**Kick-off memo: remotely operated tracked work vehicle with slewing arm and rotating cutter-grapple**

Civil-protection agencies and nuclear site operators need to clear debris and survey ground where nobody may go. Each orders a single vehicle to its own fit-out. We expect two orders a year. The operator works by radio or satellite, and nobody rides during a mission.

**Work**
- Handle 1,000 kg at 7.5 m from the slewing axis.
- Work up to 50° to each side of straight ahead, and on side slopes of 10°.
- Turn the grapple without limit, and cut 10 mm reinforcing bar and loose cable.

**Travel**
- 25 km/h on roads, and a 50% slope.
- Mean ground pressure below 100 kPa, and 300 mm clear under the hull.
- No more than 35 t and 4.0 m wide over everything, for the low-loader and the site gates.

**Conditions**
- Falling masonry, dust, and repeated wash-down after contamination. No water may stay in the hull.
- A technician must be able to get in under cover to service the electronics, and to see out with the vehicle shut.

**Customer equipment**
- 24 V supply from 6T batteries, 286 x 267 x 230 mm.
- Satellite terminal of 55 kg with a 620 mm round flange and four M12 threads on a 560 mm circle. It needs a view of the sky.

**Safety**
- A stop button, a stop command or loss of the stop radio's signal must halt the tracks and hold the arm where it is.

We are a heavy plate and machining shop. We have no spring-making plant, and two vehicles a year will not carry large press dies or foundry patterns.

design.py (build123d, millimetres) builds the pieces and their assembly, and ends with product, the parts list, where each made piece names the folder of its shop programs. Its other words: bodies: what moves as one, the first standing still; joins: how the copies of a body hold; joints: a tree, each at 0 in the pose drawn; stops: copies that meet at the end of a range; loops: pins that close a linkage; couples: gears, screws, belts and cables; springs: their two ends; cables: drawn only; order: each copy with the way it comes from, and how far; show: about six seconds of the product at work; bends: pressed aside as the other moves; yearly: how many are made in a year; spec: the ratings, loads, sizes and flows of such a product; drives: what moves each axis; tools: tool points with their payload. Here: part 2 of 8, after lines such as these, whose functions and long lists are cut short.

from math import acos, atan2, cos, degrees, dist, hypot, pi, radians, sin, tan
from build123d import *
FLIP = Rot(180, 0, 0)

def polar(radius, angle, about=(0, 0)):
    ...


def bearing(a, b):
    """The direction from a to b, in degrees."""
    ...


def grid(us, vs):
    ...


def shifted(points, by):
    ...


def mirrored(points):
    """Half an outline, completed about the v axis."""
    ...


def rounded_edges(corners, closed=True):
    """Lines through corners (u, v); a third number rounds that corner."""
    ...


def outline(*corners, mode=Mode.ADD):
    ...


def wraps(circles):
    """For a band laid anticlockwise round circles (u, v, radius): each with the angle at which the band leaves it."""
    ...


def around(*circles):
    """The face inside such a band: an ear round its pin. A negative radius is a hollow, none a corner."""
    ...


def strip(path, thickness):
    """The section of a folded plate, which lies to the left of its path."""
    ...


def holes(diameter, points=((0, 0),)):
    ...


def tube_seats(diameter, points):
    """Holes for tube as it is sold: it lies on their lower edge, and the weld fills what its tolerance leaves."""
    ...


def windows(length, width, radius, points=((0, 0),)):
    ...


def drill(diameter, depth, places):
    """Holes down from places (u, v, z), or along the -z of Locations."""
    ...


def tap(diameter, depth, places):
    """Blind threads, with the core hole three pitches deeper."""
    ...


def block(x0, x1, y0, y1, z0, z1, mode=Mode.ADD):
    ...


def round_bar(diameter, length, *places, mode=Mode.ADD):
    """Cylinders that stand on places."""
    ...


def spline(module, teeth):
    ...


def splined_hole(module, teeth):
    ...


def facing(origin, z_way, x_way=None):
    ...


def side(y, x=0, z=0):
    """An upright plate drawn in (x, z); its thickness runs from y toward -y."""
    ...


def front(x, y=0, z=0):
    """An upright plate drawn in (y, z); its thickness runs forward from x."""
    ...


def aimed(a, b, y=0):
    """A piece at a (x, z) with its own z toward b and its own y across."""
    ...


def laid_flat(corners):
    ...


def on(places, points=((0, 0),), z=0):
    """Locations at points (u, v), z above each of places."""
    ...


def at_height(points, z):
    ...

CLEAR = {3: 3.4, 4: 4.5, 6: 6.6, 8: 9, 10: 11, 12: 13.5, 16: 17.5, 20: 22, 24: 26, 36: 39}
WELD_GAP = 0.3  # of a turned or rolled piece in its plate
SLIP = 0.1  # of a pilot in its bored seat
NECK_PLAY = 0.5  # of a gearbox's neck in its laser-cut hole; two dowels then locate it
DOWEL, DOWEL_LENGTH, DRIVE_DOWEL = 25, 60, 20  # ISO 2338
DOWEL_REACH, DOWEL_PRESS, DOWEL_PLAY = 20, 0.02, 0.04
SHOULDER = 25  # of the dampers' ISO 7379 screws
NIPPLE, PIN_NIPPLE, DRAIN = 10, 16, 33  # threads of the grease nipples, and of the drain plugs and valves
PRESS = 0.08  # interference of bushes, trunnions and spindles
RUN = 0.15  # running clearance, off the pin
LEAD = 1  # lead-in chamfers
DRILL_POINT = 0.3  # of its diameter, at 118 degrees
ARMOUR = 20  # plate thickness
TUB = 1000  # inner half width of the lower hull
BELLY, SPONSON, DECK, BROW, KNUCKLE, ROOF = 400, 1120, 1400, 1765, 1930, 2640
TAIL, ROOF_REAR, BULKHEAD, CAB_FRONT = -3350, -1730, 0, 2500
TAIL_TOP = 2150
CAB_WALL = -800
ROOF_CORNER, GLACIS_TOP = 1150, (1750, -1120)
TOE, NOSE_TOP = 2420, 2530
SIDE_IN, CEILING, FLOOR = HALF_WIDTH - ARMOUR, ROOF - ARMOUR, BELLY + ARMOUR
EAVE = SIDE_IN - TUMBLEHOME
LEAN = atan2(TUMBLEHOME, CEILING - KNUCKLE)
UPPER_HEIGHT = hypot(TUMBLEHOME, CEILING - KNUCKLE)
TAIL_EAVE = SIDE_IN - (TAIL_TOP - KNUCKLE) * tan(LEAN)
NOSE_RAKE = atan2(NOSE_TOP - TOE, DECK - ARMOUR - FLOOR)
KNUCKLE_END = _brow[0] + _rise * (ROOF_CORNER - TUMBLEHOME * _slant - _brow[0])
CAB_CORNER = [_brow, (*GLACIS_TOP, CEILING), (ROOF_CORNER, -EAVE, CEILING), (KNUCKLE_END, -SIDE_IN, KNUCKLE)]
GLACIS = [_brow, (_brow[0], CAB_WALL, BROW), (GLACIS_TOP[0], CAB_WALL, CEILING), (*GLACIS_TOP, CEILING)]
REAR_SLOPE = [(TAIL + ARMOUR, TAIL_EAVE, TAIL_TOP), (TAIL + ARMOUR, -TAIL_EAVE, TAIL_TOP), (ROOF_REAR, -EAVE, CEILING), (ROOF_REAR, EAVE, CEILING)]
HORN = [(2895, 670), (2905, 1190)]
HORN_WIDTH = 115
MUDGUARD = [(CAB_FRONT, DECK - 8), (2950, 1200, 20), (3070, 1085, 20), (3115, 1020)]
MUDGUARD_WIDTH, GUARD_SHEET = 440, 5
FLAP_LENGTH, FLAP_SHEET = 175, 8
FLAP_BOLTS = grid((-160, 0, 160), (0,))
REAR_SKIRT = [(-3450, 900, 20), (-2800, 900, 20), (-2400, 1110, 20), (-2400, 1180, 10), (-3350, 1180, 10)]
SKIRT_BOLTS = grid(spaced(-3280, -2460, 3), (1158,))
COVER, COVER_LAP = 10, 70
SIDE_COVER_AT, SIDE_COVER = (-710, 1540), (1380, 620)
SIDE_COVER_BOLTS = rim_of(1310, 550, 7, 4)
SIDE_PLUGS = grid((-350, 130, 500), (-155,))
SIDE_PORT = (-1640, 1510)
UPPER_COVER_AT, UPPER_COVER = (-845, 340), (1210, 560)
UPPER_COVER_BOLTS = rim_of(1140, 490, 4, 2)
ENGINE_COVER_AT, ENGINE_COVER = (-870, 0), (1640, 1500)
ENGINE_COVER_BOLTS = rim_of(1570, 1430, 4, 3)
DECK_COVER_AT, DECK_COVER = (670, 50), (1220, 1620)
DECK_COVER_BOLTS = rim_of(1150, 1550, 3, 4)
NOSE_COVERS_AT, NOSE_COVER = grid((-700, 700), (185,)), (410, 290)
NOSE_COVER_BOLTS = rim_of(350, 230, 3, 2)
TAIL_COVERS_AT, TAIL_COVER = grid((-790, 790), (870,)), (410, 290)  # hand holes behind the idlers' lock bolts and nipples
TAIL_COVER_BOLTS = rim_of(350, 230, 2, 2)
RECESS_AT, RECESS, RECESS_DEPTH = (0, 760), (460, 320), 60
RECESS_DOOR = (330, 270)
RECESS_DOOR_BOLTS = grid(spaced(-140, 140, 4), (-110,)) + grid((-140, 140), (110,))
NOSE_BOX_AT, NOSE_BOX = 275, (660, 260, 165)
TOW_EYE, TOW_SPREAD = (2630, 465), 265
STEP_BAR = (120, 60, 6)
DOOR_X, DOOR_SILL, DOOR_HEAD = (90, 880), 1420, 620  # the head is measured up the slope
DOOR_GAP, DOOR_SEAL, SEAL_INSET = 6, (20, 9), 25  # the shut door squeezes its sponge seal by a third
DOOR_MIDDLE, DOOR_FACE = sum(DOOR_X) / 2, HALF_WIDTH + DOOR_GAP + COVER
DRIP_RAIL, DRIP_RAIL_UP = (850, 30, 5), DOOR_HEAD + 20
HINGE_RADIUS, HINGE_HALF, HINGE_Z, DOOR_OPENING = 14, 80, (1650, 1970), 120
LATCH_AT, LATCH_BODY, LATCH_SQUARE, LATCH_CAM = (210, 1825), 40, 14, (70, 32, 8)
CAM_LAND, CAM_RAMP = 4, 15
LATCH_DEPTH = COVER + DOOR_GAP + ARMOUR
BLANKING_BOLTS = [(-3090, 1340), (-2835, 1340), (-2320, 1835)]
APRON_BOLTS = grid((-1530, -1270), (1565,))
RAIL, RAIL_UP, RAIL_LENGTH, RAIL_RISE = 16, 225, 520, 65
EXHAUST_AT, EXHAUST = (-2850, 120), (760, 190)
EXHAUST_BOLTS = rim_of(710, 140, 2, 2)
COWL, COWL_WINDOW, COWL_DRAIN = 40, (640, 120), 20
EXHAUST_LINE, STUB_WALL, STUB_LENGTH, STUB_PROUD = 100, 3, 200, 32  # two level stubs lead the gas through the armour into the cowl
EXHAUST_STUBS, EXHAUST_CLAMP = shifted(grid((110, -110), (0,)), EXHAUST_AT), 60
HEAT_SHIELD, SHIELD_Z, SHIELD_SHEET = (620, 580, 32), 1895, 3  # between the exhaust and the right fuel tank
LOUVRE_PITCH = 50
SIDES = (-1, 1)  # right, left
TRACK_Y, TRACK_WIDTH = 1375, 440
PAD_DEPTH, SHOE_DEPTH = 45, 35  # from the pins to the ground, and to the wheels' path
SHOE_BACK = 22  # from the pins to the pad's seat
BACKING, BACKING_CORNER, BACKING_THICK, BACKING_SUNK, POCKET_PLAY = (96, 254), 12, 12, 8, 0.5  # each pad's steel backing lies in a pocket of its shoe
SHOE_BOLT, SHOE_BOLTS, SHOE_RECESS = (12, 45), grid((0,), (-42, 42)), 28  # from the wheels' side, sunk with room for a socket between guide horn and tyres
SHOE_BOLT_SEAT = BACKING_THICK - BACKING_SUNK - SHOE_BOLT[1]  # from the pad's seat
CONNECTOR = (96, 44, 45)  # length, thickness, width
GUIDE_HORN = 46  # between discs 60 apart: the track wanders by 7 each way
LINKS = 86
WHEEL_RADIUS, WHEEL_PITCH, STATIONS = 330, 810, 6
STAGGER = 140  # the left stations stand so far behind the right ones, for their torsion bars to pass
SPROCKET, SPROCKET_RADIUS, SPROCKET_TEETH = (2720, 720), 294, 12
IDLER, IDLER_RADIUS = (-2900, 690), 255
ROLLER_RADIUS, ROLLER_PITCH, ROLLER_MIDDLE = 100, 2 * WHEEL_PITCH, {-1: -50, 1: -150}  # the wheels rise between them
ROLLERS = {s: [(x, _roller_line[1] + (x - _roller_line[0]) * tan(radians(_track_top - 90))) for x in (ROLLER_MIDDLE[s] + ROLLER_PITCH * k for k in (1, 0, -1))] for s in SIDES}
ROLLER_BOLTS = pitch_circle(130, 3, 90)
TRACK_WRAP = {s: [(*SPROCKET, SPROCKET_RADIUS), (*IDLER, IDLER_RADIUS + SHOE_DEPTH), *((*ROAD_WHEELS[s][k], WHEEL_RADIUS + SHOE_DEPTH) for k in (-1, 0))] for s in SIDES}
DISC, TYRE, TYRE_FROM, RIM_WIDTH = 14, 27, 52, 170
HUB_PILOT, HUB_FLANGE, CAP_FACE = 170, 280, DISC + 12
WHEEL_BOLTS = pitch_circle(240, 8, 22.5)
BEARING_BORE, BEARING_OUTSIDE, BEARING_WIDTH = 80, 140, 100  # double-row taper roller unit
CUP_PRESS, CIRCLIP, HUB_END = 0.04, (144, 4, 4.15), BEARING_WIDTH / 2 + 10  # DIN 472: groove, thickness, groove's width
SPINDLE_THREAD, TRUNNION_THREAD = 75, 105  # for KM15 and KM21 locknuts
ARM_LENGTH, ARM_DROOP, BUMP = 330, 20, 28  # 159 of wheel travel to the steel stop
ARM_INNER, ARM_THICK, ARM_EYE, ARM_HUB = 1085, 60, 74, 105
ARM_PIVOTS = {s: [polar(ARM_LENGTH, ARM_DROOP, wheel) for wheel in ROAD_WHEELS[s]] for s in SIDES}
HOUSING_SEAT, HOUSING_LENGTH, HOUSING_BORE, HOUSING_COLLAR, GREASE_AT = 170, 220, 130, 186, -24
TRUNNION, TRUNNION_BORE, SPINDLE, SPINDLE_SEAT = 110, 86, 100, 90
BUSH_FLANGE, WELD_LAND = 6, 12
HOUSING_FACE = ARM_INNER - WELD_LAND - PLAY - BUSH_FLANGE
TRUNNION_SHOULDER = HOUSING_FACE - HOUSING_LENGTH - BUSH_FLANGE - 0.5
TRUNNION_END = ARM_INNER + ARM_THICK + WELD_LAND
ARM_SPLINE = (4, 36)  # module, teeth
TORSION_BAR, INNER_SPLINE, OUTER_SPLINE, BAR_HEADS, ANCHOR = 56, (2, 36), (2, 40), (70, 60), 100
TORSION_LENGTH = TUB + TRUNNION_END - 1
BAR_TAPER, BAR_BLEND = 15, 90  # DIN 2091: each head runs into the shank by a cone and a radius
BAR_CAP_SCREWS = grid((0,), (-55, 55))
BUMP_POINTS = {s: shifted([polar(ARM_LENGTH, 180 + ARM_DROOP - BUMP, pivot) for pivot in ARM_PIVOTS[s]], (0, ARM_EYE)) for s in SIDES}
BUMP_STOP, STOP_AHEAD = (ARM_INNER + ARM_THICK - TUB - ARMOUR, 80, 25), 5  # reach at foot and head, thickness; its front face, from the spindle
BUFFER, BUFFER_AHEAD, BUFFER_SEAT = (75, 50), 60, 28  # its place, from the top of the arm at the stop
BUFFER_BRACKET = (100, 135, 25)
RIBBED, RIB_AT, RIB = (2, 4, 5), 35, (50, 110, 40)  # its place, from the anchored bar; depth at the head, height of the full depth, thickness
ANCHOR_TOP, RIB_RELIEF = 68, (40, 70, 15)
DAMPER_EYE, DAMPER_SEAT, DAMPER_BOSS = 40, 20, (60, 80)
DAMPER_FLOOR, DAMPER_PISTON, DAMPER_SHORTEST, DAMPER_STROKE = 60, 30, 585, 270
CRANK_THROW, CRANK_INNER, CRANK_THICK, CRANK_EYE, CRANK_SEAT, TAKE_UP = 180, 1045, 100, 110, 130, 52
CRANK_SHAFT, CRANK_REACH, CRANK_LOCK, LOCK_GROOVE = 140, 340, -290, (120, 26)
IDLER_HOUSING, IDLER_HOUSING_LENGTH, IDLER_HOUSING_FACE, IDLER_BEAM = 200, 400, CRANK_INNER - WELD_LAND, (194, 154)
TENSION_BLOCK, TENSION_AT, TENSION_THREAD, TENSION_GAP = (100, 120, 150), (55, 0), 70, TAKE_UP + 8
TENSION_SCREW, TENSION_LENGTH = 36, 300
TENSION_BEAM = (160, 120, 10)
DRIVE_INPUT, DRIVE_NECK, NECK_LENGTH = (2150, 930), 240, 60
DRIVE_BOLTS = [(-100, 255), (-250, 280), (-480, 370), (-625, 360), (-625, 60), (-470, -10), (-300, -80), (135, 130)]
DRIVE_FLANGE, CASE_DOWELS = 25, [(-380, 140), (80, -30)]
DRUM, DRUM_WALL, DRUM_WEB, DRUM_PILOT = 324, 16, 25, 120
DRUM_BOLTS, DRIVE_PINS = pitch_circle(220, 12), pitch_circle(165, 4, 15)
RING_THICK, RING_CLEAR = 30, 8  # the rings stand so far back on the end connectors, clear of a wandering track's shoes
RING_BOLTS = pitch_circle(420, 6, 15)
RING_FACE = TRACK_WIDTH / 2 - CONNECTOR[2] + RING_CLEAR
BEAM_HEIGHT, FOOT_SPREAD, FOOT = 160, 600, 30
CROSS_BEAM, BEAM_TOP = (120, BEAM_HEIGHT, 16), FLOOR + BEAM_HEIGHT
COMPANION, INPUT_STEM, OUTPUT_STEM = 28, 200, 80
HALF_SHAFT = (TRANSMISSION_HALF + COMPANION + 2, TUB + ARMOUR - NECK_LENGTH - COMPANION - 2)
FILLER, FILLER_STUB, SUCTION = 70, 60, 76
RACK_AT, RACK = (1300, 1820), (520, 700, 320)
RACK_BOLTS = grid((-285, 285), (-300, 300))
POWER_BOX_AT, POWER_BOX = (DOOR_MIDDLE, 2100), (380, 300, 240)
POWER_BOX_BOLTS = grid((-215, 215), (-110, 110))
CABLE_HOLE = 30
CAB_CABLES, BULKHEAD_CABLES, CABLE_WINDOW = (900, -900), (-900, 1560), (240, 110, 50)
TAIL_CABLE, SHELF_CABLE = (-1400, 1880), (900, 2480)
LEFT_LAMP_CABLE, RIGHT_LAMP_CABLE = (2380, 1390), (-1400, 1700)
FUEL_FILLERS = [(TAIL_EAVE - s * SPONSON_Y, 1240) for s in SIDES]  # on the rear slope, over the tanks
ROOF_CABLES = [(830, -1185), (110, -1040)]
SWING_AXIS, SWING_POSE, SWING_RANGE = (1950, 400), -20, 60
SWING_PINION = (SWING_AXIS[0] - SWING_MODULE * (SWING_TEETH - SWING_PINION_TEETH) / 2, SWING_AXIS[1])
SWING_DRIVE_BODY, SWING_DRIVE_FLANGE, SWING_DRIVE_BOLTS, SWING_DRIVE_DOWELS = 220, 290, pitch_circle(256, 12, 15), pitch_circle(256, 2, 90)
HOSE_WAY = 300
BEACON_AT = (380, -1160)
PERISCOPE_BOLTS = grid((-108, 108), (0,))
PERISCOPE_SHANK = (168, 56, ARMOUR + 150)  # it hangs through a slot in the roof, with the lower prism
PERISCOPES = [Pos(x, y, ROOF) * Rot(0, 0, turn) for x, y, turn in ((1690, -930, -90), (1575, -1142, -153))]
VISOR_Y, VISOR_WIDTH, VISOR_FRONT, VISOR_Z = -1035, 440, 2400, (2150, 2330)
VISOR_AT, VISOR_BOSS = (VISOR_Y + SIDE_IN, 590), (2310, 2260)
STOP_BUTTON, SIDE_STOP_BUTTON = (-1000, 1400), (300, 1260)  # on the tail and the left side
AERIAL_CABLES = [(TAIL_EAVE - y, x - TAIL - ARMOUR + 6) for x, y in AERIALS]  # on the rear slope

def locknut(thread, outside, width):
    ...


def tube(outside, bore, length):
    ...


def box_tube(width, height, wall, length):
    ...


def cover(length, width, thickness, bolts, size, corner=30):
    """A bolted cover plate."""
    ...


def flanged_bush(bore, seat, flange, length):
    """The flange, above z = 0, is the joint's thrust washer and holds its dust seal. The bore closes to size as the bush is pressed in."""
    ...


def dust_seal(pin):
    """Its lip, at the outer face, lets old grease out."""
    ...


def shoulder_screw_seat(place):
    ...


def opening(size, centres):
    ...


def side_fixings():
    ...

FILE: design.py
def make_right_side():
    jambs, sill = (DOOR_X[1] - COVER_LAP, DOOR_X[0] + COVER_LAP), DOOR_SILL + COVER_LAP
    with BuildPart() as p:
        with BuildSketch():
            outline((TAIL, SPONSON), (3030, SPONSON), MUDGUARD[1], (CAB_FRONT, DECK), (CAB_FRONT, BROW), (CAB_FRONT - ARMOUR, BROW), (KNUCKLE_END, KNUCKLE),
                    (jambs[0], KNUCKLE), (jambs[0], sill, 40), (jambs[1], sill, 40), (jambs[1], KNUCKLE), (TAIL, KNUCKLE))
            side_fixings()
            holes(16, BLANKING_BOLTS)
            holes(130, [SIDE_PORT])
        extrude(amount=ARMOUR)
    return p.part


def make_left_side():
    with BuildPart() as p:
        with BuildSketch():
            outline((TAIL, SPONSON), (3030, SPONSON), MUDGUARD[1], (CAB_FRONT, DECK), (BULKHEAD + ARMOUR, DECK, 0), (BULKHEAD + ARMOUR, KNUCKLE), (TAIL, KNUCKLE))
            side_fixings()
            holes(16, [SIDE_STOP_BUTTON])
        extrude(amount=ARMOUR)
    return p.part


def upper_side_tail():
    tail = (TAIL_TOP - KNUCKLE) / cos(LEAN)
    return [(ROOF_REAR, UPPER_HEIGHT), (TAIL + ARMOUR, tail), (TAIL, tail), (TAIL, 0)]


def upper_cover_seat():
    opening(UPPER_COVER, [UPPER_COVER_AT])
    holes(16, shifted(UPPER_COVER_BOLTS, UPPER_COVER_AT))


def make_right_upper_side():
    jambs, head = (DOOR_X[0] + COVER_LAP, DOOR_X[1] - COVER_LAP), DOOR_HEAD - COVER_LAP
    with BuildPart() as p:
        with BuildSketch():
            outline((jambs[0], 0), (jambs[0], head, 40), (jambs[1], head, 40), (jambs[1], 0), (KNUCKLE_END, 0), (ROOF_CORNER, UPPER_HEIGHT), *upper_side_tail())
            upper_cover_seat()
            with Locations(*EXHAUST_STUBS):
                SlotOverall(EXHAUST_LINE / cos(LEAN) + ARMOUR * tan(LEAN) + WELD_GAP, EXHAUST_LINE + WELD_GAP, rotation=90, mode=Mode.SUBTRACT)
        extrude(amount=ARMOUR)
    return p.part


def make_left_upper_side():
    with BuildPart() as p:
        with BuildSketch():
            outline((BULKHEAD + ARMOUR, 0), (BULKHEAD + ARMOUR, UPPER_HEIGHT), *upper_side_tail())
            upper_cover_seat()
        extrude(amount=ARMOUR)
    return p.part


def make_deck():
    nose = NOSE_TOP + ARMOUR
    with BuildPart() as p:
        with BuildSketch():
            outline((BULKHEAD + ARMOUR, -SIDE_IN), (CAB_FRONT, -SIDE_IN), (CAB_FRONT, -TUB - ARMOUR), (nose, -TUB - ARMOUR), (nose, TUB + ARMOUR),
                    (CAB_FRONT, TUB + ARMOUR), (CAB_FRONT, SIDE_IN), (BULKHEAD + ARMOUR, SIDE_IN))
            opening(DECK_COVER, [DECK_COVER_AT])
            holes(16, shifted(DECK_COVER_BOLTS, DECK_COVER_AT))
            holes(HOSE_WAY, [SWING_AXIS])
            holes(SWING_DRIVE_BODY + NECK_PLAY, [SWING_PINION])
            holes(DRIVE_DOWEL - DOWEL_PRESS, shifted(SWING_DRIVE_DOWELS, SWING_PINION))
            holes(16, shifted(SWING_DRIVE_BOLTS, SWING_PINION))
            windows(*CABLE_WINDOW, [CAB_CABLES])
            holes(CABLE_HOLE, [LEFT_LAMP_CABLE])
        extrude(amount=ARMOUR)
    return p.part


def make_cab_wall():
    with BuildPart() as p:
        with BuildSketch():
            outline((BULKHEAD + ARMOUR, DECK), (CAB_FRONT - ARMOUR, DECK), (CAB_FRONT - ARMOUR, BROW), (GLACIS_TOP[0], CEILING), (BULKHEAD + ARMOUR, CEILING))
            holes(2 * CABLE_HOLE, [SHELF_CABLE])
            holes(12, shifted(RACK_BOLTS, RACK_AT) + shifted(POWER_BOX_BOLTS, POWER_BOX_AT))
        extrude(amount=ARMOUR)
    return p.part


def make_cab_front():
    with BuildPart() as p:
        with BuildSketch():
            outline((-SIDE_IN, DECK), (CAB_WALL, DECK), (CAB_WALL, BROW), (-SIDE_IN, BROW))
            holes(CABLE_HOLE, [RIGHT_LAMP_CABLE])
            holes(16, APRON_BOLTS)
        extrude(amount=ARMOUR)
    return p.part


def make_glacis():
    with BuildPart() as p:
        with BuildSketch():
            outline(*laid_flat(GLACIS))
            windows(VISOR_WIDTH - 100, 200, 20, [VISOR_AT])
        extrude(amount=ARMOUR)
    return p.part


def make_cab_corner():
    with BuildPart() as p:
        with BuildSketch():
            outline(*laid_flat(CAB_CORNER))
        extrude(amount=ARMOUR)
    return p.part


def make_rear_slope():
    with BuildPart() as p:
        with BuildSketch():
            outline(*laid_flat(REAR_SLOPE))
            windows(700, 28, 12, grid((TAIL_EAVE - 400, TAIL_EAVE + 400), [500 + LOUVRE_PITCH * k for k in range(16)]))
            holes(CABLE_HOLE, AERIAL_CABLES)
            holes(FILLER, FUEL_FILLERS)
        extrude(amount=ARMOUR)
    return p.part


def make_roof():
    with BuildPart() as p:
        with BuildSketch():
            outline((ROOF_REAR, -EAVE), (ROOF_CORNER, -EAVE), GLACIS_TOP, (GLACIS_TOP[0], CAB_WALL), (BULKHEAD + ARMOUR, CAB_WALL), (BULKHEAD + ARMOUR, EAVE), (ROOF_REAR, EAVE))
            opening(ENGINE_COVER, [ENGINE_COVER_AT])
            holes(16, shifted(ENGINE_COVER_BOLTS, ENGINE_COVER_AT))
            holes(10, [tuple(place.position)[:2] for place in on(PERISCOPES, PERISCOPE_BOLTS)])
            with Locations(*[Pos(0, 0, -ROOF) * place for place in PERISCOPES]):
                RectangleRounded(PERISCOPE_SHANK[0] + 2, PERISCOPE_SHANK[1] + 2, 4, mode=Mode.SUBTRACT)
            holes(16, [BEACON_AT])
            holes(2 * CABLE_HOLE, ROOF_CABLES)
        extrude(amount=ARMOUR)
    return p.part


def make_cross_beam():
    with BuildPart() as p:
        add(box_tube(*CROSS_BEAM, 2 * TUB))
        drill(16, CROSS_BEAM[2], [facing((0, BEAM_HEIGHT / 2, z), (0, 1, 0)) for z in (-FOOT_SPREAD, FOOT_SPREAD)])
    return p.part


def make_step_bar():
    return box_tube(*STEP_BAR, 2 * TUB)


def make_tow_eye():
    face = lambda z: (TOE + (z - FLOOR) * tan(NOSE_RAKE) + ARMOUR / cos(NOSE_RAKE), z)
    with BuildPart() as p:
        with BuildSketch():
            around(face(FLOOR), (TOE + 125, FLOOR), (*TOW_EYE, 68), face(540))
            holes(56, [TOW_EYE])
        extrude(amount=50)
    return p.part


def make_nose_box():
    width, height, depth = NOSE_BOX
    with BuildPart() as p:
        with BuildSketch():
            strip([(0, -height / 2), (depth, -height / 2, 20), (depth, height / 2, 20), (0, height / 2)], 8)
        extrude(amount=width / 2, both=True)
    return p.part


def make_nose_box_end():
    _, height, depth = NOSE_BOX
    with BuildPart() as p:
        with BuildSketch():
            outline((0, 8 - height / 2), (depth - 8, 8 - height / 2, 13), (depth - 8, height / 2 - 8, 13), (0, height / 2 - 8))
            holes(15, [(depth / 2, 30 - height / 2)])  # drain
        extrude(amount=8)
    return p.part


def make_recess_frame():
    with BuildPart() as p:
        with BuildSketch():
            RectangleRounded(RECESS[0] + 60, RECESS[1] + 60, 40)
            windows(*RECESS, 20)
        extrude(amount=RECESS_DEPTH)
    return p.part


def make_recess_back():
    with BuildPart() as p:
        with BuildSketch():
            RectangleRounded(RECESS[0] + 30, RECESS[1] + 30, 30)
            windows(220, 170, 30)
            holes(12, RECESS_DOOR_BOLTS)
        extrude(amount=ARMOUR)
    return p.part


def make_recess_door():
    return cover(*RECESS_DOOR, ARMOUR, RECESS_DOOR_BOLTS, 12, 15)


def make_nose_cover():
    return cover(*NOSE_COVER, ARMOUR, NOSE_COVER_BOLTS, 16, 15)


def make_tail_cover():
    return cover(*TAIL_COVER, COVER, TAIL_COVER_BOLTS, 16)


def make_side_cover():
    with BuildPart() as p:
        add(cover(*SIDE_COVER, COVER, SIDE_COVER_BOLTS, 16))
        drill(50, COVER, at_height(SIDE_PLUGS, COVER))
    return p.part


def make_plain_side_cover():
    return cover(*SIDE_COVER, COVER, SIDE_COVER_BOLTS, 16)


def make_blanking_plug():
    with BuildPart() as p:
        with BuildSketch(Plane.XZ):
            outline((0, -COVER - 4), (23, -COVER - 4), (25.2, -COVER), (25.2, 0), (38, 0), (38, 14, 5), (0, 14))
        revolve(axis=Axis.Z)
    return p.part


def make_port_ring():
    return tube(170, 140, 30)


def make_side_boss():
    return tube(100, 50, 25)


def make_upper_cover():
    return cover(*UPPER_COVER, COVER, UPPER_COVER_BOLTS, 16)


def make_engine_cover():
    return cover(*ENGINE_COVER, COVER, ENGINE_COVER_BOLTS, 16)


def make_deck_cover():
    return cover(*DECK_COVER, COVER, DECK_COVER_BOLTS, 16)


def make_exhaust_grille():
    with BuildPart() as p:
        with BuildSketch():
            RectangleRounded(*EXHAUST, 15)
            windows(28, COWL_WINDOW[1], 12, grid([LOUVRE_PITCH * k for k in range(-6, 7)], (0,)))
            holes(CLEAR[12], EXHAUST_BOLTS)
        extrude(amount=ARMOUR)
    return p.part


def make_exhaust_cowl():
    """Rain runs out through the slit in its sill."""
    with BuildPart() as p:
        with BuildSketch():
            RectangleRounded(*EXHAUST, 15)
            windows(*COWL_WINDOW, 30)
            Rectangle(COWL_DRAIN, EXHAUST[1], align=(Align.CENTER, Align.MAX), mode=Mode.SUBTRACT)
            holes(12, EXHAUST_BOLTS)
        extrude(amount=COWL)
    return p.part


def make_exhaust_stub():
    return tube(EXHAUST_LINE, EXHAUST_LINE - 2 * STUB_WALL, STUB_LENGTH)


def make_exhaust_clamp():
    """Its band lies half on the stub and half on the line."""
    r = EXHAUST_LINE / 2
    with BuildPart() as p:
        add(tube(EXHAUST_LINE + 6, EXHAUST_LINE, EXHAUST_CLAMP))
        block(r + 1, r + 24, -15, 15, 0, EXHAUST_CLAMP)
    return p.part


def make_heat_shield():
    width, reach, rim = HEAT_SHIELD
    with BuildPart() as p:
        with BuildSketch():
            strip([(-width / 2, rim), (-width / 2, 0, 2 * SHIELD_SHEET), (width / 2, 0, 2 * SHIELD_SHEET), (width / 2, rim)], SHIELD_SHEET)
        extrude(amount=reach)
    return p.part


def door_path(stand_off, inset=0):
    """In (y, z) from the knuckle, so far outside the hull and so far in from sill and head."""
    y, slope = -ARMOUR - stand_off, 90 - degrees(LEAN)
    fold = (y, -y * tan(LEAN / 2))
    return [(y, DOOR_SILL - KNUCKLE + inset), (*fold, 15), polar(DOOR_HEAD + fold[1] - inset, slope, fold)]


def make_cab_door():
    with BuildPart() as p:
        with BuildSketch():
            strip(door_path(DOOR_GAP), COVER)
        extrude(amount=(DOOR_X[1] - DOOR_X[0]) / 2, both=True)
        drill(LATCH_BODY + WELD_GAP, COVER, [facing((SIDE_IN - DOOR_FACE, LATCH_AT[1] - KNUCKLE, LATCH_AT[0] - DOOR_MIDDLE), (-1, 0, 0))])
    return p.part


def make_door_seal():
    """It runs all round the door's inner face, and is drawn at its free height."""
    (width, height), half = DOOR_SEAL, (DOOR_X[1] - DOOR_X[0]) / 2 - SEAL_INSET
    with BuildPart() as p:
        with BuildSketch():
            strip(door_path(DOOR_GAP, SEAL_INSET), -height)
        extrude(amount=half, both=True)
        with BuildSketch():
            strip(door_path(DOOR_GAP + 1, SEAL_INSET + width), -height - 2)
        extrude(amount=half - width, both=True, mode=Mode.SUBTRACT)
    return p.part

def make_drip_rail():
    """It stands square on the leaning side, and so makes a gutter over the door."""
    with BuildPart() as p:
        Box(*DRIP_RAIL, align=(Align.CENTER, Align.MIN, Align.MIN))
    return p.part


def make_door_hinge():
    """The half with the pin and the stop; its flat foot is welded to the hull."""
    r = HINGE_RADIUS
    with BuildPart() as p:
        with BuildSketch(Plane.XZ):
            outline((0, -HINGE_HALF), (r, -HINGE_HALF, 8), (r, -2), (12, -2), (12, 0), (8, 0), (8, 50), (10, 50), (10, 60), (0, 60))
        revolve(axis=Axis.Z)
        block(-10, 10, 0, r + DOOR_GAP, 8 - HINGE_HALF, -2)
        with Locations(Rot(0, 0, 180 + DOOR_OPENING)):
            block(0, 28, r - COVER, r, -30, -2)
            block(r, 28, r - COVER, r, -2, 30)
    return p.part


def make_hinge_leaf():
    r = HINGE_RADIUS
    with BuildPart() as p:
        with BuildSketch(Plane.XZ):
            outline((8.05, 0.05), (r - 1, 0.05), (r - 1, HINGE_HALF, 8), (0, HINGE_HALF), (0, 60.5), (10.5, 60.5), (10.5, 49.5), (8.05, 49.5))
        revolve(axis=Axis.Z)
        block(-60, 3 - r, COVER - r, r - COVER, 2, HINGE_HALF - 8)
    return p.part


def make_hinge_packer():
    """It fills the wedge between the upper leaf and the leaning door, so that both hinges stand on one upright axis."""
    door = lambda z: (-SIDE_IN + (z - KNUCKLE) * tan(LEAN) - LATCH_DEPTH / cos(LEAN), z)
    low, high, leaf = HINGE_Z[1] + 2, HINGE_Z[1] + HINGE_HALF - 8, -DOOR_FACE
    with BuildPart() as p:
        with BuildSketch():
            outline((leaf, low), door(low), door(high), (leaf, high))
        extrude(amount=25)
    return p.part


def make_door_latch():
    with BuildPart() as p:
        round_bar(LATCH_BODY + 20, 6)
        round_bar(LATCH_BODY, LATCH_DEPTH - 0.2, (0, 0, 0.2 - LATCH_DEPTH))
        drill(20.1, LATCH_DEPTH + 10, [(0, 0, 6)])
    return p.part


def make_latch_handle():
    inside_face = -LATCH_DEPTH
    with BuildPart() as p:
        with BuildSketch(Plane.XY.offset(18)):
            around((0, 0, 17), (0, -100, 10))
        extrude(amount=12)
        round_bar(34, 12, (0, 0, 6.1))
        round_bar(20, 10 - inside_face, (0, 0, inside_face))
        with BuildSketch(Plane.XY.offset(inside_face)):
            Rectangle(LATCH_SQUARE, LATCH_SQUARE)
        extrude(amount=0.5 - LATCH_CAM[2])
        round_bar(12, 24, (0, 0, inside_face - 24))
    return p.part


def make_latch_cam():
    """It turns in behind the jamb; the ramp along its upper edge draws the door onto its seal."""
    reach, width, thick = LATCH_CAM
    with BuildPart() as p:
        with BuildSketch(Plane.YZ.offset(-reach)):
            outline((-width / 2, 0), (width / 2, 0), (width / 2, CAM_LAND), (width / 2 - (thick - CAM_LAND) / tan(radians(CAM_RAMP)), thick), (-width / 2, thick))
        extrude(amount=reach + width / 2)
        with BuildSketch():
            Rectangle(LATCH_SQUARE + 0.2, LATCH_SQUARE + 0.2)
        extrude(amount=thick, mode=Mode.SUBTRACT)
    return p.part


def bent_round(path, diameter, wall=0):
    """Rod or tube along a flat path."""
    line = Wire(rounded_edges(path, closed=False))
    with BuildPart() as p:
        with BuildSketch(Plane(path[0][:2], z_dir=polar(1, bearing(path[0], path[1])))):
            Circle(diameter / 2)
            if wall:
                holes(diameter - 2 * wall)
        sweep(path=line)
    return p.part


RAIL_PATH = [(0, 0), (0, RAIL_RISE, 32), (RAIL_LENGTH, RAIL_RISE, 32), (RAIL_LENGTH, 0)]


def make_grab_rail():
    return bent_round(RAIL_PATH, RAIL)


def make_horn_guard():
    with BuildPart() as p:
        with BuildSketch():
            strip([HORN[0], (*HORN[1], 25), (CAB_FRONT + 5, DECK - 3)], COVER)
        extrude(amount=HORN_WIDTH)
    return p.part


def make_dozer_boss():
    with BuildPart() as p:
        with BuildSketch(Plane.XZ):
            outline((35, 0), (100, 0), (100, 20), (70, 20), (70, 48), (68, 50), (37, 50), (35, 48))
        revolve(axis=Axis.Z)
    return p.part


FLAP_SEAT = aimed(polar(25, bearing(MUDGUARD[3], MUDGUARD[2]), MUDGUARD[3]), MUDGUARD[3]) * Rot(0, -90, 0) * Rot(0, 0, 90) * Pos(0, 0, GUARD_SHEET)


def make_mudguard():
    with BuildPart() as p:
        with BuildSketch():
            strip(MUDGUARD, GUARD_SHEET)
        extrude(amount=MUDGUARD_WIDTH / 2, both=True)
        drill(CLEAR[8], GUARD_SHEET, on([side(0).inverse() * FLAP_SEAT], FLAP_BOLTS))
    return p.part


def make_mud_flap():
    with BuildPart() as p:
        with BuildSketch():
            outline(*mirrored([(MUDGUARD_WIDTH / 2 + 10, 40 - FLAP_LENGTH, 25), (MUDGUARD_WIDTH / 2 + 10, 40)]))
            holes(CLEAR[8], FLAP_BOLTS)
        extrude(amount=FLAP_SHEET)
    return p.part


def make_flap_strip():
    return cover(MUDGUARD_WIDTH, 36, GUARD_SHEET, FLAP_BOLTS, 8, 5)


def make_rear_skirt():
    with BuildPart() as p:
        with BuildSketch():
            outline(*REAR_SKIRT)
            holes(CLEAR[10], SKIRT_BOLTS)
        extrude(amount=GUARD_SHEET)
    return p.part


# ======================================================================== Running gear
def track_legs(s):
    """The pins' path on side s, anticlockwise from the top of the sprocket: for each wheel the straight that leaves it and the arc round the next."""
    band = wraps(TRACK_WRAP[s])
    for (a, leaves), (b, then) in zip(band, band[1:] + band[:1]):
        start, turn = polar(a[2], leaves, a), (then - leaves) % 360
        yield start, leaves, dist(start, polar(b[2], leaves, b)), b, radians(turn) * b[2]


TRACK_PITCH = {s: sum(straight + arc for _, _, straight, _, arc in track_legs(s)) / LINKS for s in SIDES}


def on_track(s, links):
    """The place so many links along the path, with its own y pointing out of the loop."""
    run = (links * TRACK_PITCH[s] + track_phase(s)) % (LINKS * TRACK_PITCH[s])
    for start, outward, straight, wheel, arc in track_legs(s):
        if run <= straight:
            return Pos(*polar(run, outward + 90, start)) * Rot(0, 0, outward - 90)
        if run <= straight + arc:
            outward += degrees((run - straight) / wheel[2])
            return Pos(*polar(wheel[2], outward, wheel)) * Rot(0, 0, outward - 90)
        run -= straight + arc


def track_phase(s):
    """A shoe lies in the middle of the ground run."""
    legs = list(track_legs(s))
    return (sum(straight + arc for _, _, straight, _, arc in legs[:2]) + legs[2][2] / 2) % TRACK_PITCH[s]


SHOES = {s: [on_track(s, k) for k in range(LINKS)] for s in SIDES}
PAD_SEAT = Pos(0, SHOE_BACK) * Rot(-90, 0, 0)


def backing_outline(play=0):
    with BuildSketch() as sketch:
        Rectangle(*(size + 2 * play for size in BACKING))
        chamfer(sketch.vertices(), BACKING_CORNER)
    return sketch.sketch


def track(s):
    """Double-pin steel track as delivered: shoes with guide horns and seats for bolt-on pads, pins and end connectors."""
    length, thick, width = CONNECTOR
    half = TRACK_WIDTH / 2
    with BuildPart() as shoe:
        with BuildSketch():
            outline(*mirrored([(60, -SHOE_DEPTH), (69, -12), (69, 14), (58, SHOE_BACK)]))
        extrude(amount=half - width - 0.5, both=True)
        with BuildSketch():
            with Locations(*grid((-50, 50), (-3,))):
                Circle(12)
        extrude(amount=half - width + 10, both=True)
        with BuildSketch():
            outline(*mirrored([(18, -SHOE_DEPTH - 55), (45, -SHOE_DEPTH)]))
        extrude(amount=GUIDE_HORN / 2, both=True)
        with BuildSketch(Plane(PAD_SEAT)):
            add(backing_outline(POCKET_PLAY))
        extrude(amount=-BACKING_SUNK, mode=Mode.SUBTRACT)
        drill(CLEAR[SHOE_BOLT[0]], SHOE_BACK + SHOE_DEPTH, on([PAD_SEAT], SHOE_BOLTS))
        with BuildSketch(Plane(PAD_SEAT).offset(SHOE_BOLT_SEAT)):
            with Locations(*SHOE_BOLTS):
                Rectangle(SHOE_RECESS, SHOE_RECESS)
        extrude(amount=-SHOE_BACK - SHOE_DEPTH - SHOE_BOLT_SEAT, mode=Mode.SUBTRACT)
    with BuildPart() as connector:
        with BuildSketch():
            SlotOverall(length, thick)
        extrude(amount=width)
    with BuildPart() as p:
        add([place * shoe.part for place in SHOES[s]]
            + [on_track(s, k + 0.5) * Pos(0, 0, z) * connector.part for k in range(LINKS) for z in (-half, half - width)], clean=False)
    return p.part


def make_right_track():
    return track(-1)


def make_left_track():
    return track(1)


def make_track_pad():
    with BuildPart() as p:
        with BuildSketch():
            RectangleRounded(112, 270, 18)
        extrude(amount=PAD_DEPTH - SHOE_BACK, taper=12)
        with BuildSketch():
            add(backing_outline())
        extrude(amount=BACKING_THICK - BACKING_SUNK, mode=Mode.SUBTRACT)
    return p.part


def make_pad_backing():
    """The pad is vulcanised on it. Its edges bear the pull and the scrub in the shoe's pocket, and two bolts hold it there."""
    with BuildPart() as p:
        with BuildSketch():
            add(backing_outline())
            holes(SHOE_BOLT[0], SHOE_BOLTS)
        extrude(amount=BACKING_THICK)
    return p.part


def disc_path(radius):
    """The inside of a spun wheel disc."""
    return [(HUB_PILOT / 2 + 0.5, DISC), (152, DISC, 20), (192, 44, 30), (radius - DISC, 44, 12), (radius - DISC, RIM_WIDTH)]


def wheel_disc(radius):
    with BuildPart() as p:
        with BuildSketch(Plane.XZ):
            strip(disc_path(radius)[::-1], DISC)
        revolve(axis=Axis.Z)
        drill(CLEAR[16], DISC, at_height(WHEEL_BOLTS, DISC))
    return p.part


def make_wheel_disc():
    return wheel_disc(WHEEL_RADIUS - TYRE)


def make_idler_disc():
    return wheel_disc(IDLER_RADIUS)


def make_tyre():
    inner = WHEEL_RADIUS - TYRE + 0.05
    with BuildPart() as p:
        with BuildSketch(Plane.XZ):
            outline((inner, TYRE_FROM), (WHEEL_RADIUS, TYRE_FROM + 6, 6), (WHEEL_RADIUS, RIM_WIDTH - 8, 6), (inner, RIM_WIDTH - 2))
        revolve(axis=Axis.Z)
    return p.part


def make_wheel_hub():
    """The bearing's cup is pressed in to the shoulder, and a circlip holds it there."""
    seat, end, pilot, groove = (BEARING_OUTSIDE - CUP_PRESS) / 2, BEARING_WIDTH / 2, HUB_PILOT / 2, CIRCLIP[0] / 2
    with BuildPart() as p:
        with BuildSketch(Plane.XZ):
            outline((63, -70), (pilot - LEAD, -70), (pilot, LEAD - 70), (pilot, -DISC - 25), (HUB_FLANGE / 2, -DISC - 25), (HUB_FLANGE / 2, -DISC), (pilot, -DISC),
                    (pilot, HUB_END - LEAD), (pilot - LEAD, HUB_END), (seat + LEAD, HUB_END), (seat, HUB_END - LEAD),
                    (seat, end + CIRCLIP[2]), (groove, end + CIRCLIP[2]), (groove, end), (seat, end), (seat, -end), (63, -end))
        revolve(axis=Axis.Z)
        drill(16, 25, at_height(WHEEL_BOLTS, -DISC))
    return p.part


def make_hub_circlip():
    with BuildPart() as p:
        with BuildSketch():
            Circle(CIRCLIP[0] / 2)
            holes(CIRCLIP[0] - 20)
            with Locations((CIRCLIP[0] / 2, 0)):
                Rectangle(40, 30, mode=Mode.SUBTRACT)
        extrude(amount=CIRCLIP[1])
    return p.part


def make_hub_cap():
    """It bears on the discs alone, and stands clear of the hub's end."""
    end, skirt = HUB_END + 3, HUB_PILOT / 2 + 0.3
    with BuildPart() as p:
        with BuildSketch(Plane.XZ):
            outline((skirt + LEAD, DISC), (HUB_FLANGE / 2, DISC), (HUB_FLANGE / 2, CAP_FACE), (98, CAP_FACE), (98, 65), (70, 88), (0, 88), (0, 76), (62, 76), (62, end), (skirt, end), (skirt, DISC + LEAD))
        revolve(axis=Axis.Z)
        drill(CLEAR[16], CAP_FACE - DISC, at_height(WHEEL_BOLTS, CAP_FACE))
    return p.part


def make_bearing_cone():
    end = BEARING_WIDTH / 2
    with BuildPart() as p:
        with BuildSketch(Plane.XZ):
            outline((BEARING_BORE / 2, -end), (58, -end), (52, 0), (58, end), (BEARING_BORE / 2, end))
        revolve(axis=Axis.Z)
    return p.part


def make_bearing_cup():
    end = BEARING_WIDTH / 2
    with BuildPart() as p:
        with BuildSketch(Plane.XZ):
            outline((58.1, -end), (BEARING_OUTSIDE / 2, -end), (BEARING_OUTSIDE / 2, end), (58.1, end), (52.1, 0))
        revolve(axis=Axis.Z)
    return p.part


def spindle_nose():
    """From the shoulder behind the bearing to the end of the thread."""
    end, journal, thread = BEARING_WIDTH / 2, BEARING_BORE / 2, SPINDLE_THREAD / 2
    return [(SPINDLE / 2, -end), (journal, -end), (journal, end - 4), (journal - LEAD, end - 1), (thread - 2, end - 1), (thread - 2, end + 3),
            (thread, end + 3), (thread, end + 19), (thread - 2, end + 21), (0, end + 21)]


def make_spindle():
    root, seat = ARM_INNER - TRACK_Y, (SPINDLE_SEAT + PRESS) / 2
    with BuildPart() as p:
        with BuildSketch(Plane.XZ):
            outline((0, root), (seat - LEAD, root), (seat, root + 3), (seat, root + ARM_THICK), (SPINDLE / 2, root + ARM_THICK), *spindle_nose())
        revolve(axis=Axis.Z)
        shoulder_screw_seat(Pos(0, 0, root) * FLIP)
    return p.part


def make_spindle_nut():
    return locknut(SPINDLE_THREAD, 98, 13)


def make_road_arm():
    with BuildPart() as p:
        with BuildSketch():
            around((0, 0, ARM_HUB), (-ARM_LENGTH, 0, ARM_EYE))
            holes(SPINDLE_SEAT, [(-ARM_LENGTH, 0)])
        extrude(amount=ARM_THICK)
        extrude(splined_hole(*ARM_SPLINE), ARM_THICK, (0, 0, 1), mode=Mode.SUBTRACT)
    return p.part


def make_trunnion():
    """Its z is the distance from the vehicle's middle. Its head is splined outside for the arm, and inside for the torsion bar."""
    shoulder, journal, thread, head = TRUNNION_SHOULDER, (TRUNNION - RUN) / 2, TRUNNION_THREAD / 2, ARM_INNER - WELD_LAND
    with BuildPart() as p:
        with BuildSketch(Plane.XZ):
            outline((0, shoulder - 24), (thread - 2, shoulder - 24), (thread, shoulder - 22), (thread, shoulder - 4), (thread - 2, shoulder - 4), (thread - 2, shoulder),
                    (journal - 0.5, shoulder), (journal, shoulder + 2), (journal, head), (0, head))
        revolve(axis=Axis.Z)
        extrude(Pos(0, 0, head) * spline(*ARM_SPLINE), TRUNNION_END - head, (0, 0, 1))
        drill(TRUNNION_BORE, TRUNNION_END - shoulder, [(0, 0, TRUNNION_END - BAR_HEADS[1])])
        extrude(Pos(0, 0, TRUNNION_END) * splined_hole(*OUTER_SPLINE), BAR_HEADS[1], (0, 0, -1), mode=Mode.SUBTRACT)
        tap(8, 16, at_height(BAR_CAP_SCREWS, TRUNNION_END))
    return p.part


def make_trunnion_nut():
    return locknut(TRUNNION_THREAD, 140, 18)


def make_arm_housing():
    bore, seat, collar, wall = HOUSING_BORE / 2, HOUSING_SEAT / 2, HOUSING_COLLAR / 2, TUB + ARMOUR - HOUSING_FACE
    with BuildPart() as p:
        with BuildSketch(Plane.XZ):
            outline((bore + LEAD, -HOUSING_LENGTH), (seat - 2, -HOUSING_LENGTH), (seat, 2 - HOUSING_LENGTH), (seat, wall), (collar, wall), (collar, -2), (collar - 2, 0),
                    (bore + LEAD, 0), (bore, -LEAD), (bore, LEAD - HOUSING_LENGTH))
        revolve(axis=Axis.Z)
        drill(NIPPLE, collar, [front(collar, 0, GREASE_AT)])
    return p.part


def make_trunnion_bush():
    """The outer one's hole lies under the housing's nipple; the grease fills the housing and reaches the inner one."""
    with BuildPart() as p:
        add(flanged_bush(TRUNNION, HOUSING_BORE, 146, 60))
        drill(7, HOUSING_BORE / 2, [front(HOUSING_BORE / 2 + 1, 0, GREASE_AT)])
    return p.part


def make_trunnion_seal():
    return dust_seal(TRUNNION)


def bar_neck(module, teeth, head):
    """(r, z) from a head's inner face to the shank. The cone starts just under the spline's root, so that the hob runs out freely."""
    r, root = TORSION_BAR / 2, module * (teeth / 2 - 1.5)
    return [(root, head), (r, head + (root - r) / tan(radians(BAR_TAPER)), BAR_BLEND)]


def make_torsion_bar():
    """The smaller head passes through the trunnion's spline on its way to the anchor."""
    inner, outer = (bar_neck(*teeth, head) for teeth, head in zip((INNER_SPLINE, OUTER_SPLINE), BAR_HEADS))
    outer = [(r, TORSION_LENGTH - z, *blend) for r, z, *blend in reversed(outer)]
    with BuildPart() as p:
        with BuildSketch(Plane.XZ):
            outline((0, inner[0][1]), *inner, *outer, (0, outer[-1][1]))
        revolve(axis=Axis.Z)
        extrude(spline(*INNER_SPLINE), BAR_HEADS[0], (0, 0, 1))
        extrude(Pos(0, 0, TORSION_LENGTH) * spline(*OUTER_SPLINE), BAR_HEADS[1], (0, 0, -1))
    return p.part


def make_bar_cap():
    with BuildPart() as p:
        with BuildSketch():
            Circle(68)
            holes(CLEAR[8], BAR_CAP_SCREWS)
        extrude(amount=8)
    return p.part


def make_bar_anchor():
    """Holds the far side's torsion bar, and cradles this side's arm housing."""
    rise = ARM_PIVOTS[1][0][1] - FLOOR
    with BuildPart() as p:
        with BuildSketch():
            around((-75, -rise), (STAGGER + 70, -rise), (STAGGER + 70, -20), (STAGGER - 20, ANCHOR_TOP), (0, 0, ANCHOR_TOP))
            tube_seats(HOUSING_SEAT, [(STAGGER, 0)])
        extrude(amount=ANCHOR)
        extrude(splined_hole(*INNER_SPLINE), ANCHOR, (0, 0, 1), mode=Mode.SUBTRACT)
    return p.part


def make_tub_rib():
    """It is welded through at its foot. The relief in its back clears a return roller's top bolt."""
    (head, straight, thick), foot, top = RIB, ARM_PIVOTS[1][0][1] + ANCHOR_TOP, SPONSON + ARMOUR / 2
    with BuildPart() as p:
        with BuildSketch():
            outline((0, foot), (ANCHOR, foot), (ANCHOR, foot + straight), (head, top), (0, top))
            windows(*RIB_RELIEF, [(0, ROLLERS[1][-1][1] + ROLLER_BOLTS[0][1])])
        extrude(amount=thick)
    return p.part


def make_bump_stop():
    """The arm strikes its foot. It runs up the tub side to the sponson, which takes the blow's moment."""
    (foot, head, thick), height = BUMP_STOP, SPONSON - BUMP_POINTS[1][0][1]
    with BuildPart() as p:
        with BuildSketch():
            outline((0, 0), (foot, 0), (foot, 100), (head, height), (15, height), (0, height - 15))
        extrude(amount=thick)
    return p.part


def make_buffer_bracket():
    """A shelf in the corner between bump stop and tub side."""
    length, reach, thick = BUFFER_BRACKET
    with BuildPart() as p:
        with BuildSketch():
            outline((0, 15), (15, 0), (length, 0), (length, reach, 30), (0, reach))
            holes(12, [(BUFFER_AHEAD - STOP_AHEAD, BUMP_STOP[0] - ARM_THICK / 2)])
        extrude(amount=thick)
    return p.part


def make_bump_buffer():
    with BuildPart() as p:
        with BuildSketch(Plane.XZ):
            outline((0, -22), (6, -22), (6, 0), (BUFFER[0] / 2, 0), (BUFFER[0] / 2 - 5, BUFFER[1], 8), (0, BUFFER[1]))
        revolve(axis=Axis.Z)
    return p.part


def damper_eye():
    """Its spherical bearing stays undrawn."""
    across_the_eye = facing((0, 0.25 - DAMPER_EYE / 2, 0), (0, 1, 0))
    round_bar(56, DAMPER_EYE - 0.5, across_the_eye)
    round_bar(SHOULDER, DAMPER_EYE, across_the_eye, mode=Mode.SUBTRACT)


def make_damper_barrel():
    stop = DAMPER_FLOOR + DAMPER_PISTON + DAMPER_STROKE
    with BuildPart() as p:
        with BuildSketch(Plane.XZ):
            outline((0, 20), (16, 20), (16, 36), (38, 45), (38, stop + 50), (14.05, stop + 60), (14.05, stop), (31, stop), (31, DAMPER_FLOOR), (0, DAMPER_FLOOR))
        revolve(axis=Axis.Z)
        damper_eye()
    return p.part


def make_damper_rod():
    foot = DAMPER_FLOOR - DAMPER_SHORTEST
    with BuildPart() as p:
        with BuildSketch(Plane.XZ):
            outline((0, foot), (30.95, foot), (30.95, foot + DAMPER_PISTON), (14, foot + DAMPER_PISTON), (14, -20), (0, -20))
        revolve(axis=Axis.Z)
        damper_eye()
    return p.part


def make_damper_screw():
    shoulder = DAMPER_EYE + DAMPER_SEAT
    with BuildPart() as p:
        round_bar(36, 16)
        round_bar(SHOULDER - 0.05, shoulder, (0, 0, -shoulder))
        round_bar(20, 27, (0, 0, -shoulder - 27))
        with BuildSketch(Plane.XY.offset(16)):
            RegularPolygon(6, 6, major_radius=False)
        extrude(amount=-8, mode=Mode.SUBTRACT)
    return p.part


def make_damper_boss():
    with BuildPart() as p:
        round_bar(*DAMPER_BOSS, (0, 0, -DAMPER_BOSS[1]))
        chamfer(p.edges().filter_by(GeomType.CIRCLE), LEAD)
        shoulder_screw_seat(Pos())
    return p.part


def make_idler_beam():
    """Butt-welded between the two idler housings, it takes their moments."""
    return tube(*IDLER_BEAM, 2 * (IDLER_HOUSING_FACE - IDLER_HOUSING_LENGTH))


def make_idler_housing():
    r = IDLER_HOUSING / 2
    with BuildPart() as p:
        with Locations((0, 0, -IDLER_HOUSING_LENGTH / 2)):
            add(boss(IDLER_HOUSING, CRANK_SHAFT, IDLER_HOUSING_LENGTH))
        drill(24, r, [front(r, 0, CRANK_LOCK)])
        drill(NIPPLE, r, [front(r, 0, CRANK_LOCK / 2)])
    return p.part


def make_idler_crank():
    with BuildPart() as p:
        with BuildSketch():
            SlotCenterToCenter(CRANK_THROW, 2 * CRANK_EYE, rotation=90)
            holes(CRANK_SEAT, grid((0,), (-CRANK_THROW / 2, CRANK_THROW / 2)))
        extrude(amount=CRANK_THICK)
    return p.part


def make_crank_shaft():
    """The lock bolt's tip in its groove keeps it in the housing, and clamps it once the track is set."""
    journal, seat, collar, end = CRANK_SHAFT / 2 - RUN, (CRANK_SEAT + PRESS) / 2, CRANK_SHAFT / 2 + 12, CRANK_THICK + 2 * WELD_LAND
    groove, near, far = LOCK_GROOVE[0] / 2, CRANK_LOCK + LOCK_GROOVE[1] / 2, CRANK_LOCK - LOCK_GROOVE[1] / 2
    with BuildPart() as p:
        with BuildSketch(Plane.XZ):
            outline((0, -CRANK_REACH), (journal - 2, -CRANK_REACH), (journal, 4 - CRANK_REACH), (journal, far), (groove, far), (groove, near), (journal, near), (journal, 0),
                    (collar, 0), (collar, WELD_LAND), (seat, WELD_LAND), (seat, end - 3), (seat - LEAD, end), (0, end))
        revolve(axis=Axis.Z)
    return p.part


def make_idler_spindle():
    root, face, seat, body = CRANK_INNER - WELD_LAND - TRACK_Y, CRANK_INNER + CRANK_THICK - TRACK_Y, (CRANK_SEAT + PRESS) / 2, CRANK_SEAT / 2 + 10
    with BuildPart() as p:
        with BuildSketch(Plane.XZ):
            outline((0, root), (seat - LEAD, root), (seat, root + 3), (seat, face), (body, face), (body, -130), (SPINDLE / 2, -75), *spindle_nose())
        revolve(axis=Axis.Z)
    return p.part


def make_tension_block():
    with BuildPart() as p:
        Box(*TENSION_BLOCK, align=(Align.MIN, Align.CENTER, Align.MIN))
        drill(TENSION_SCREW, TENSION_THREAD, [(*TENSION_AT, TENSION_THREAD)])
        drill(CLEAR[TENSION_SCREW], TENSION_BLOCK[2] - TENSION_THREAD, [(*TENSION_AT, TENSION_BLOCK[2])])
        with Locations((*TENSION_AT, TENSION_THREAD)):
            Cone(0, CLEAR[TENSION_SCREW] / 2, DRILL_POINT * CLEAR[TENSION_SCREW], align=(Align.CENTER, Align.CENTER, Align.MAX), mode=Mode.SUBTRACT)
    return p.part


def make_tension_beam():
    """It joins the tub sides behind the two tension blocks and takes their moments, so that the plates are only sheared: 85 N/mm2 at the tracks' peak pull."""
    return box_tube(*TENSION_BEAM, 2 * TUB)


def make_roller_axle():
    reach = TRACK_Y - 40 - TUB - ARMOUR
    with BuildPart() as p:
        with BuildSketch(Plane.XZ):
            outline((0, 0), (85, 0), (85, 20), (40, 20), (40, reach - 126), (25, reach - 126), (25, reach - 19), (35, reach - 19), (35, reach - 5), (0, reach - 5))
        revolve(axis=Axis.Z)
        drill(CLEAR[16], 20, at_height(ROLLER_BOLTS, 20))
    return p.part


def make_roller_shell():
    reach = TRACK_Y - 40 - TUB - ARMOUR
    with BuildPart() as p:
        with BuildSketch(Plane.XZ):
            outline((25.1, reach - 125.5), (ROLLER_RADIUS, reach - 125.5, 8), (ROLLER_RADIUS, reach, 8), (45, reach), (45, reach - 19.5), (25.1, reach - 19.5))
        revolve(axis=Axis.Z)
    return p.part


def make_final_drive():
    """Drawn in (x, z) from the sprocket's axis; its z runs from the hull's side toward the right. The neck is its pilot in the hull."""
    neck = (DRIVE_INPUT[0] - SPROCKET[0], DRIVE_INPUT[1] - SPROCKET[1])
    return final_drive(neck, DRIVE_BOLTS, CASE_DOWELS)


def make_left_final_drive():
    neck = (DRIVE_INPUT[0] - SPROCKET[0], SPROCKET[1] - DRIVE_INPUT[1])
    return final_drive(neck, *([(u, -v) for u, v in points] for points in (DRIVE_BOLTS, CASE_DOWELS)))


def final_drive(neck, bolts, dowels):
    nose = TRACK_Y - TUB - ARMOUR - 45
    with BuildPart() as p:
        with BuildSketch():
            around((0, 0, 160), (*neck, DRIVE_NECK / 2 + 5))
        extrude(amount=HORN_WIDTH - 5)
        with BuildSketch():
            for bolt in bolts:
                along = min(max((bolt[0] * neck[0] + bolt[1] * neck[1]) / hypot(*neck) ** 2, 0), 1)
                around((*bolt, 26), (along * neck[0], along * neck[1], 70))
        extrude(amount=DRIVE_FLANGE)
        round_bar(270, nose)
        round_bar(DRIVE_NECK, NECK_LENGTH, (*neck, -NECK_LENGTH))
        stem_room(OUTPUT_STEM, Pos(*neck, HALF_SHAFT[1] - TUB - ARMOUR))
        drill(150.2, 200, [(0, 0, nose)])
        round_bar(200, 41, (0, 0, nose - 200.5), mode=Mode.SUBTRACT)
        drill(CLEAR[20], DRIVE_FLANGE, at_height(bolts, DRIVE_FLANGE))
        drill(DRIVE_DOWEL + DOWEL_PLAY, DOWEL_REACH + 2, at_height(dowels, DOWEL_REACH + 2))
    return p.part

def make_drive_flange():
    """The final drive's output; z = 0 is the face that the drum is bolted to."""
    with BuildPart() as p:
        with BuildSketch(Plane.XZ):
            outline((0, -245), (99, -245), (99, -205), (75, -205), (75, -44), (135, -44), (135, 0), (DRUM_PILOT / 2, 0), (DRUM_PILOT / 2, 22), (DRUM_PILOT / 2 - 2, 24), (0, 24))
        revolve(axis=Axis.Z)
        round_bar(DOWEL - DOWEL_PLAY, 20, *at_height(DRIVE_PINS, 0))
        drill(24, 40, at_height(DRUM_BOLTS, 0))
    return p.part


def make_sprocket_drum():
    return tube(DRUM, DRUM - 2 * DRUM_WALL, 2 * RING_FACE + 20)


def make_drum_web():
    """Its face is left bare: the twelve bolts grip 50 kNm, and the four drive pins bear the peak of 45 on their own."""
    with BuildPart() as p:
        with BuildSketch():
            Circle(DRUM / 2 - DRUM_WALL - WELD_GAP / 2)
            holes(DRUM_PILOT + SLIP)
            holes(DOWEL, DRIVE_PINS)
            holes(CLEAR[24], DRUM_BOLTS)
        extrude(amount=DRUM_WEB)
    return p.part


def make_drum_flange():
    with BuildPart() as p:
        with BuildSketch():
            Circle(240)
            holes(DRUM + WELD_GAP)
            holes(20, RING_BOLTS)
        extrude(amount=DRUM_WEB)
    return p.part


def make_sprocket_ring():
    """The teeth stand between the track's end connectors, which bed on the crowned floors of the gullets."""
    root, step = SPROCKET_RADIUS - CONNECTOR[1] / 2 - 0.02, 360 / SPROCKET_TEETH
    gullet = [(root + 66, -86, 4), (root + 22, -53, 30), (root - 3, -46, 15), (root / cos(atan2(4, 46)), 0, root), (root - 3, 46, 15), (root + 22, 53, 30), (root + 66, 86, 4)]
    with BuildPart() as p:
        with BuildSketch():
            outline(*[(*polar(hypot(u, v), bearing((0, 0), (u, v)) + step * (k + 0.5)), r) for k in range(SPROCKET_TEETH) for u, v, r in gullet])
            holes(DRUM + 26)
            holes(CLEAR[20], RING_BOLTS)
        extrude(amount=RING_THICK)
    return p.part


# ======================================================================== Power pack, tanks and electrics
def feet(stations):
    """Bearers across a unit, with a bolt at each end."""
    for x in stations:
        block(x - 55, x + 55, -FOOT_SPREAD - 45, FOOT_SPREAD + 45, BEAM_TOP, BEAM_TOP + FOOT)
    drill(CLEAR[16], FOOT, at_height(grid(stations, (-FOOT_SPREAD, FOOT_SPREAD)), BEAM_TOP + FOOT))
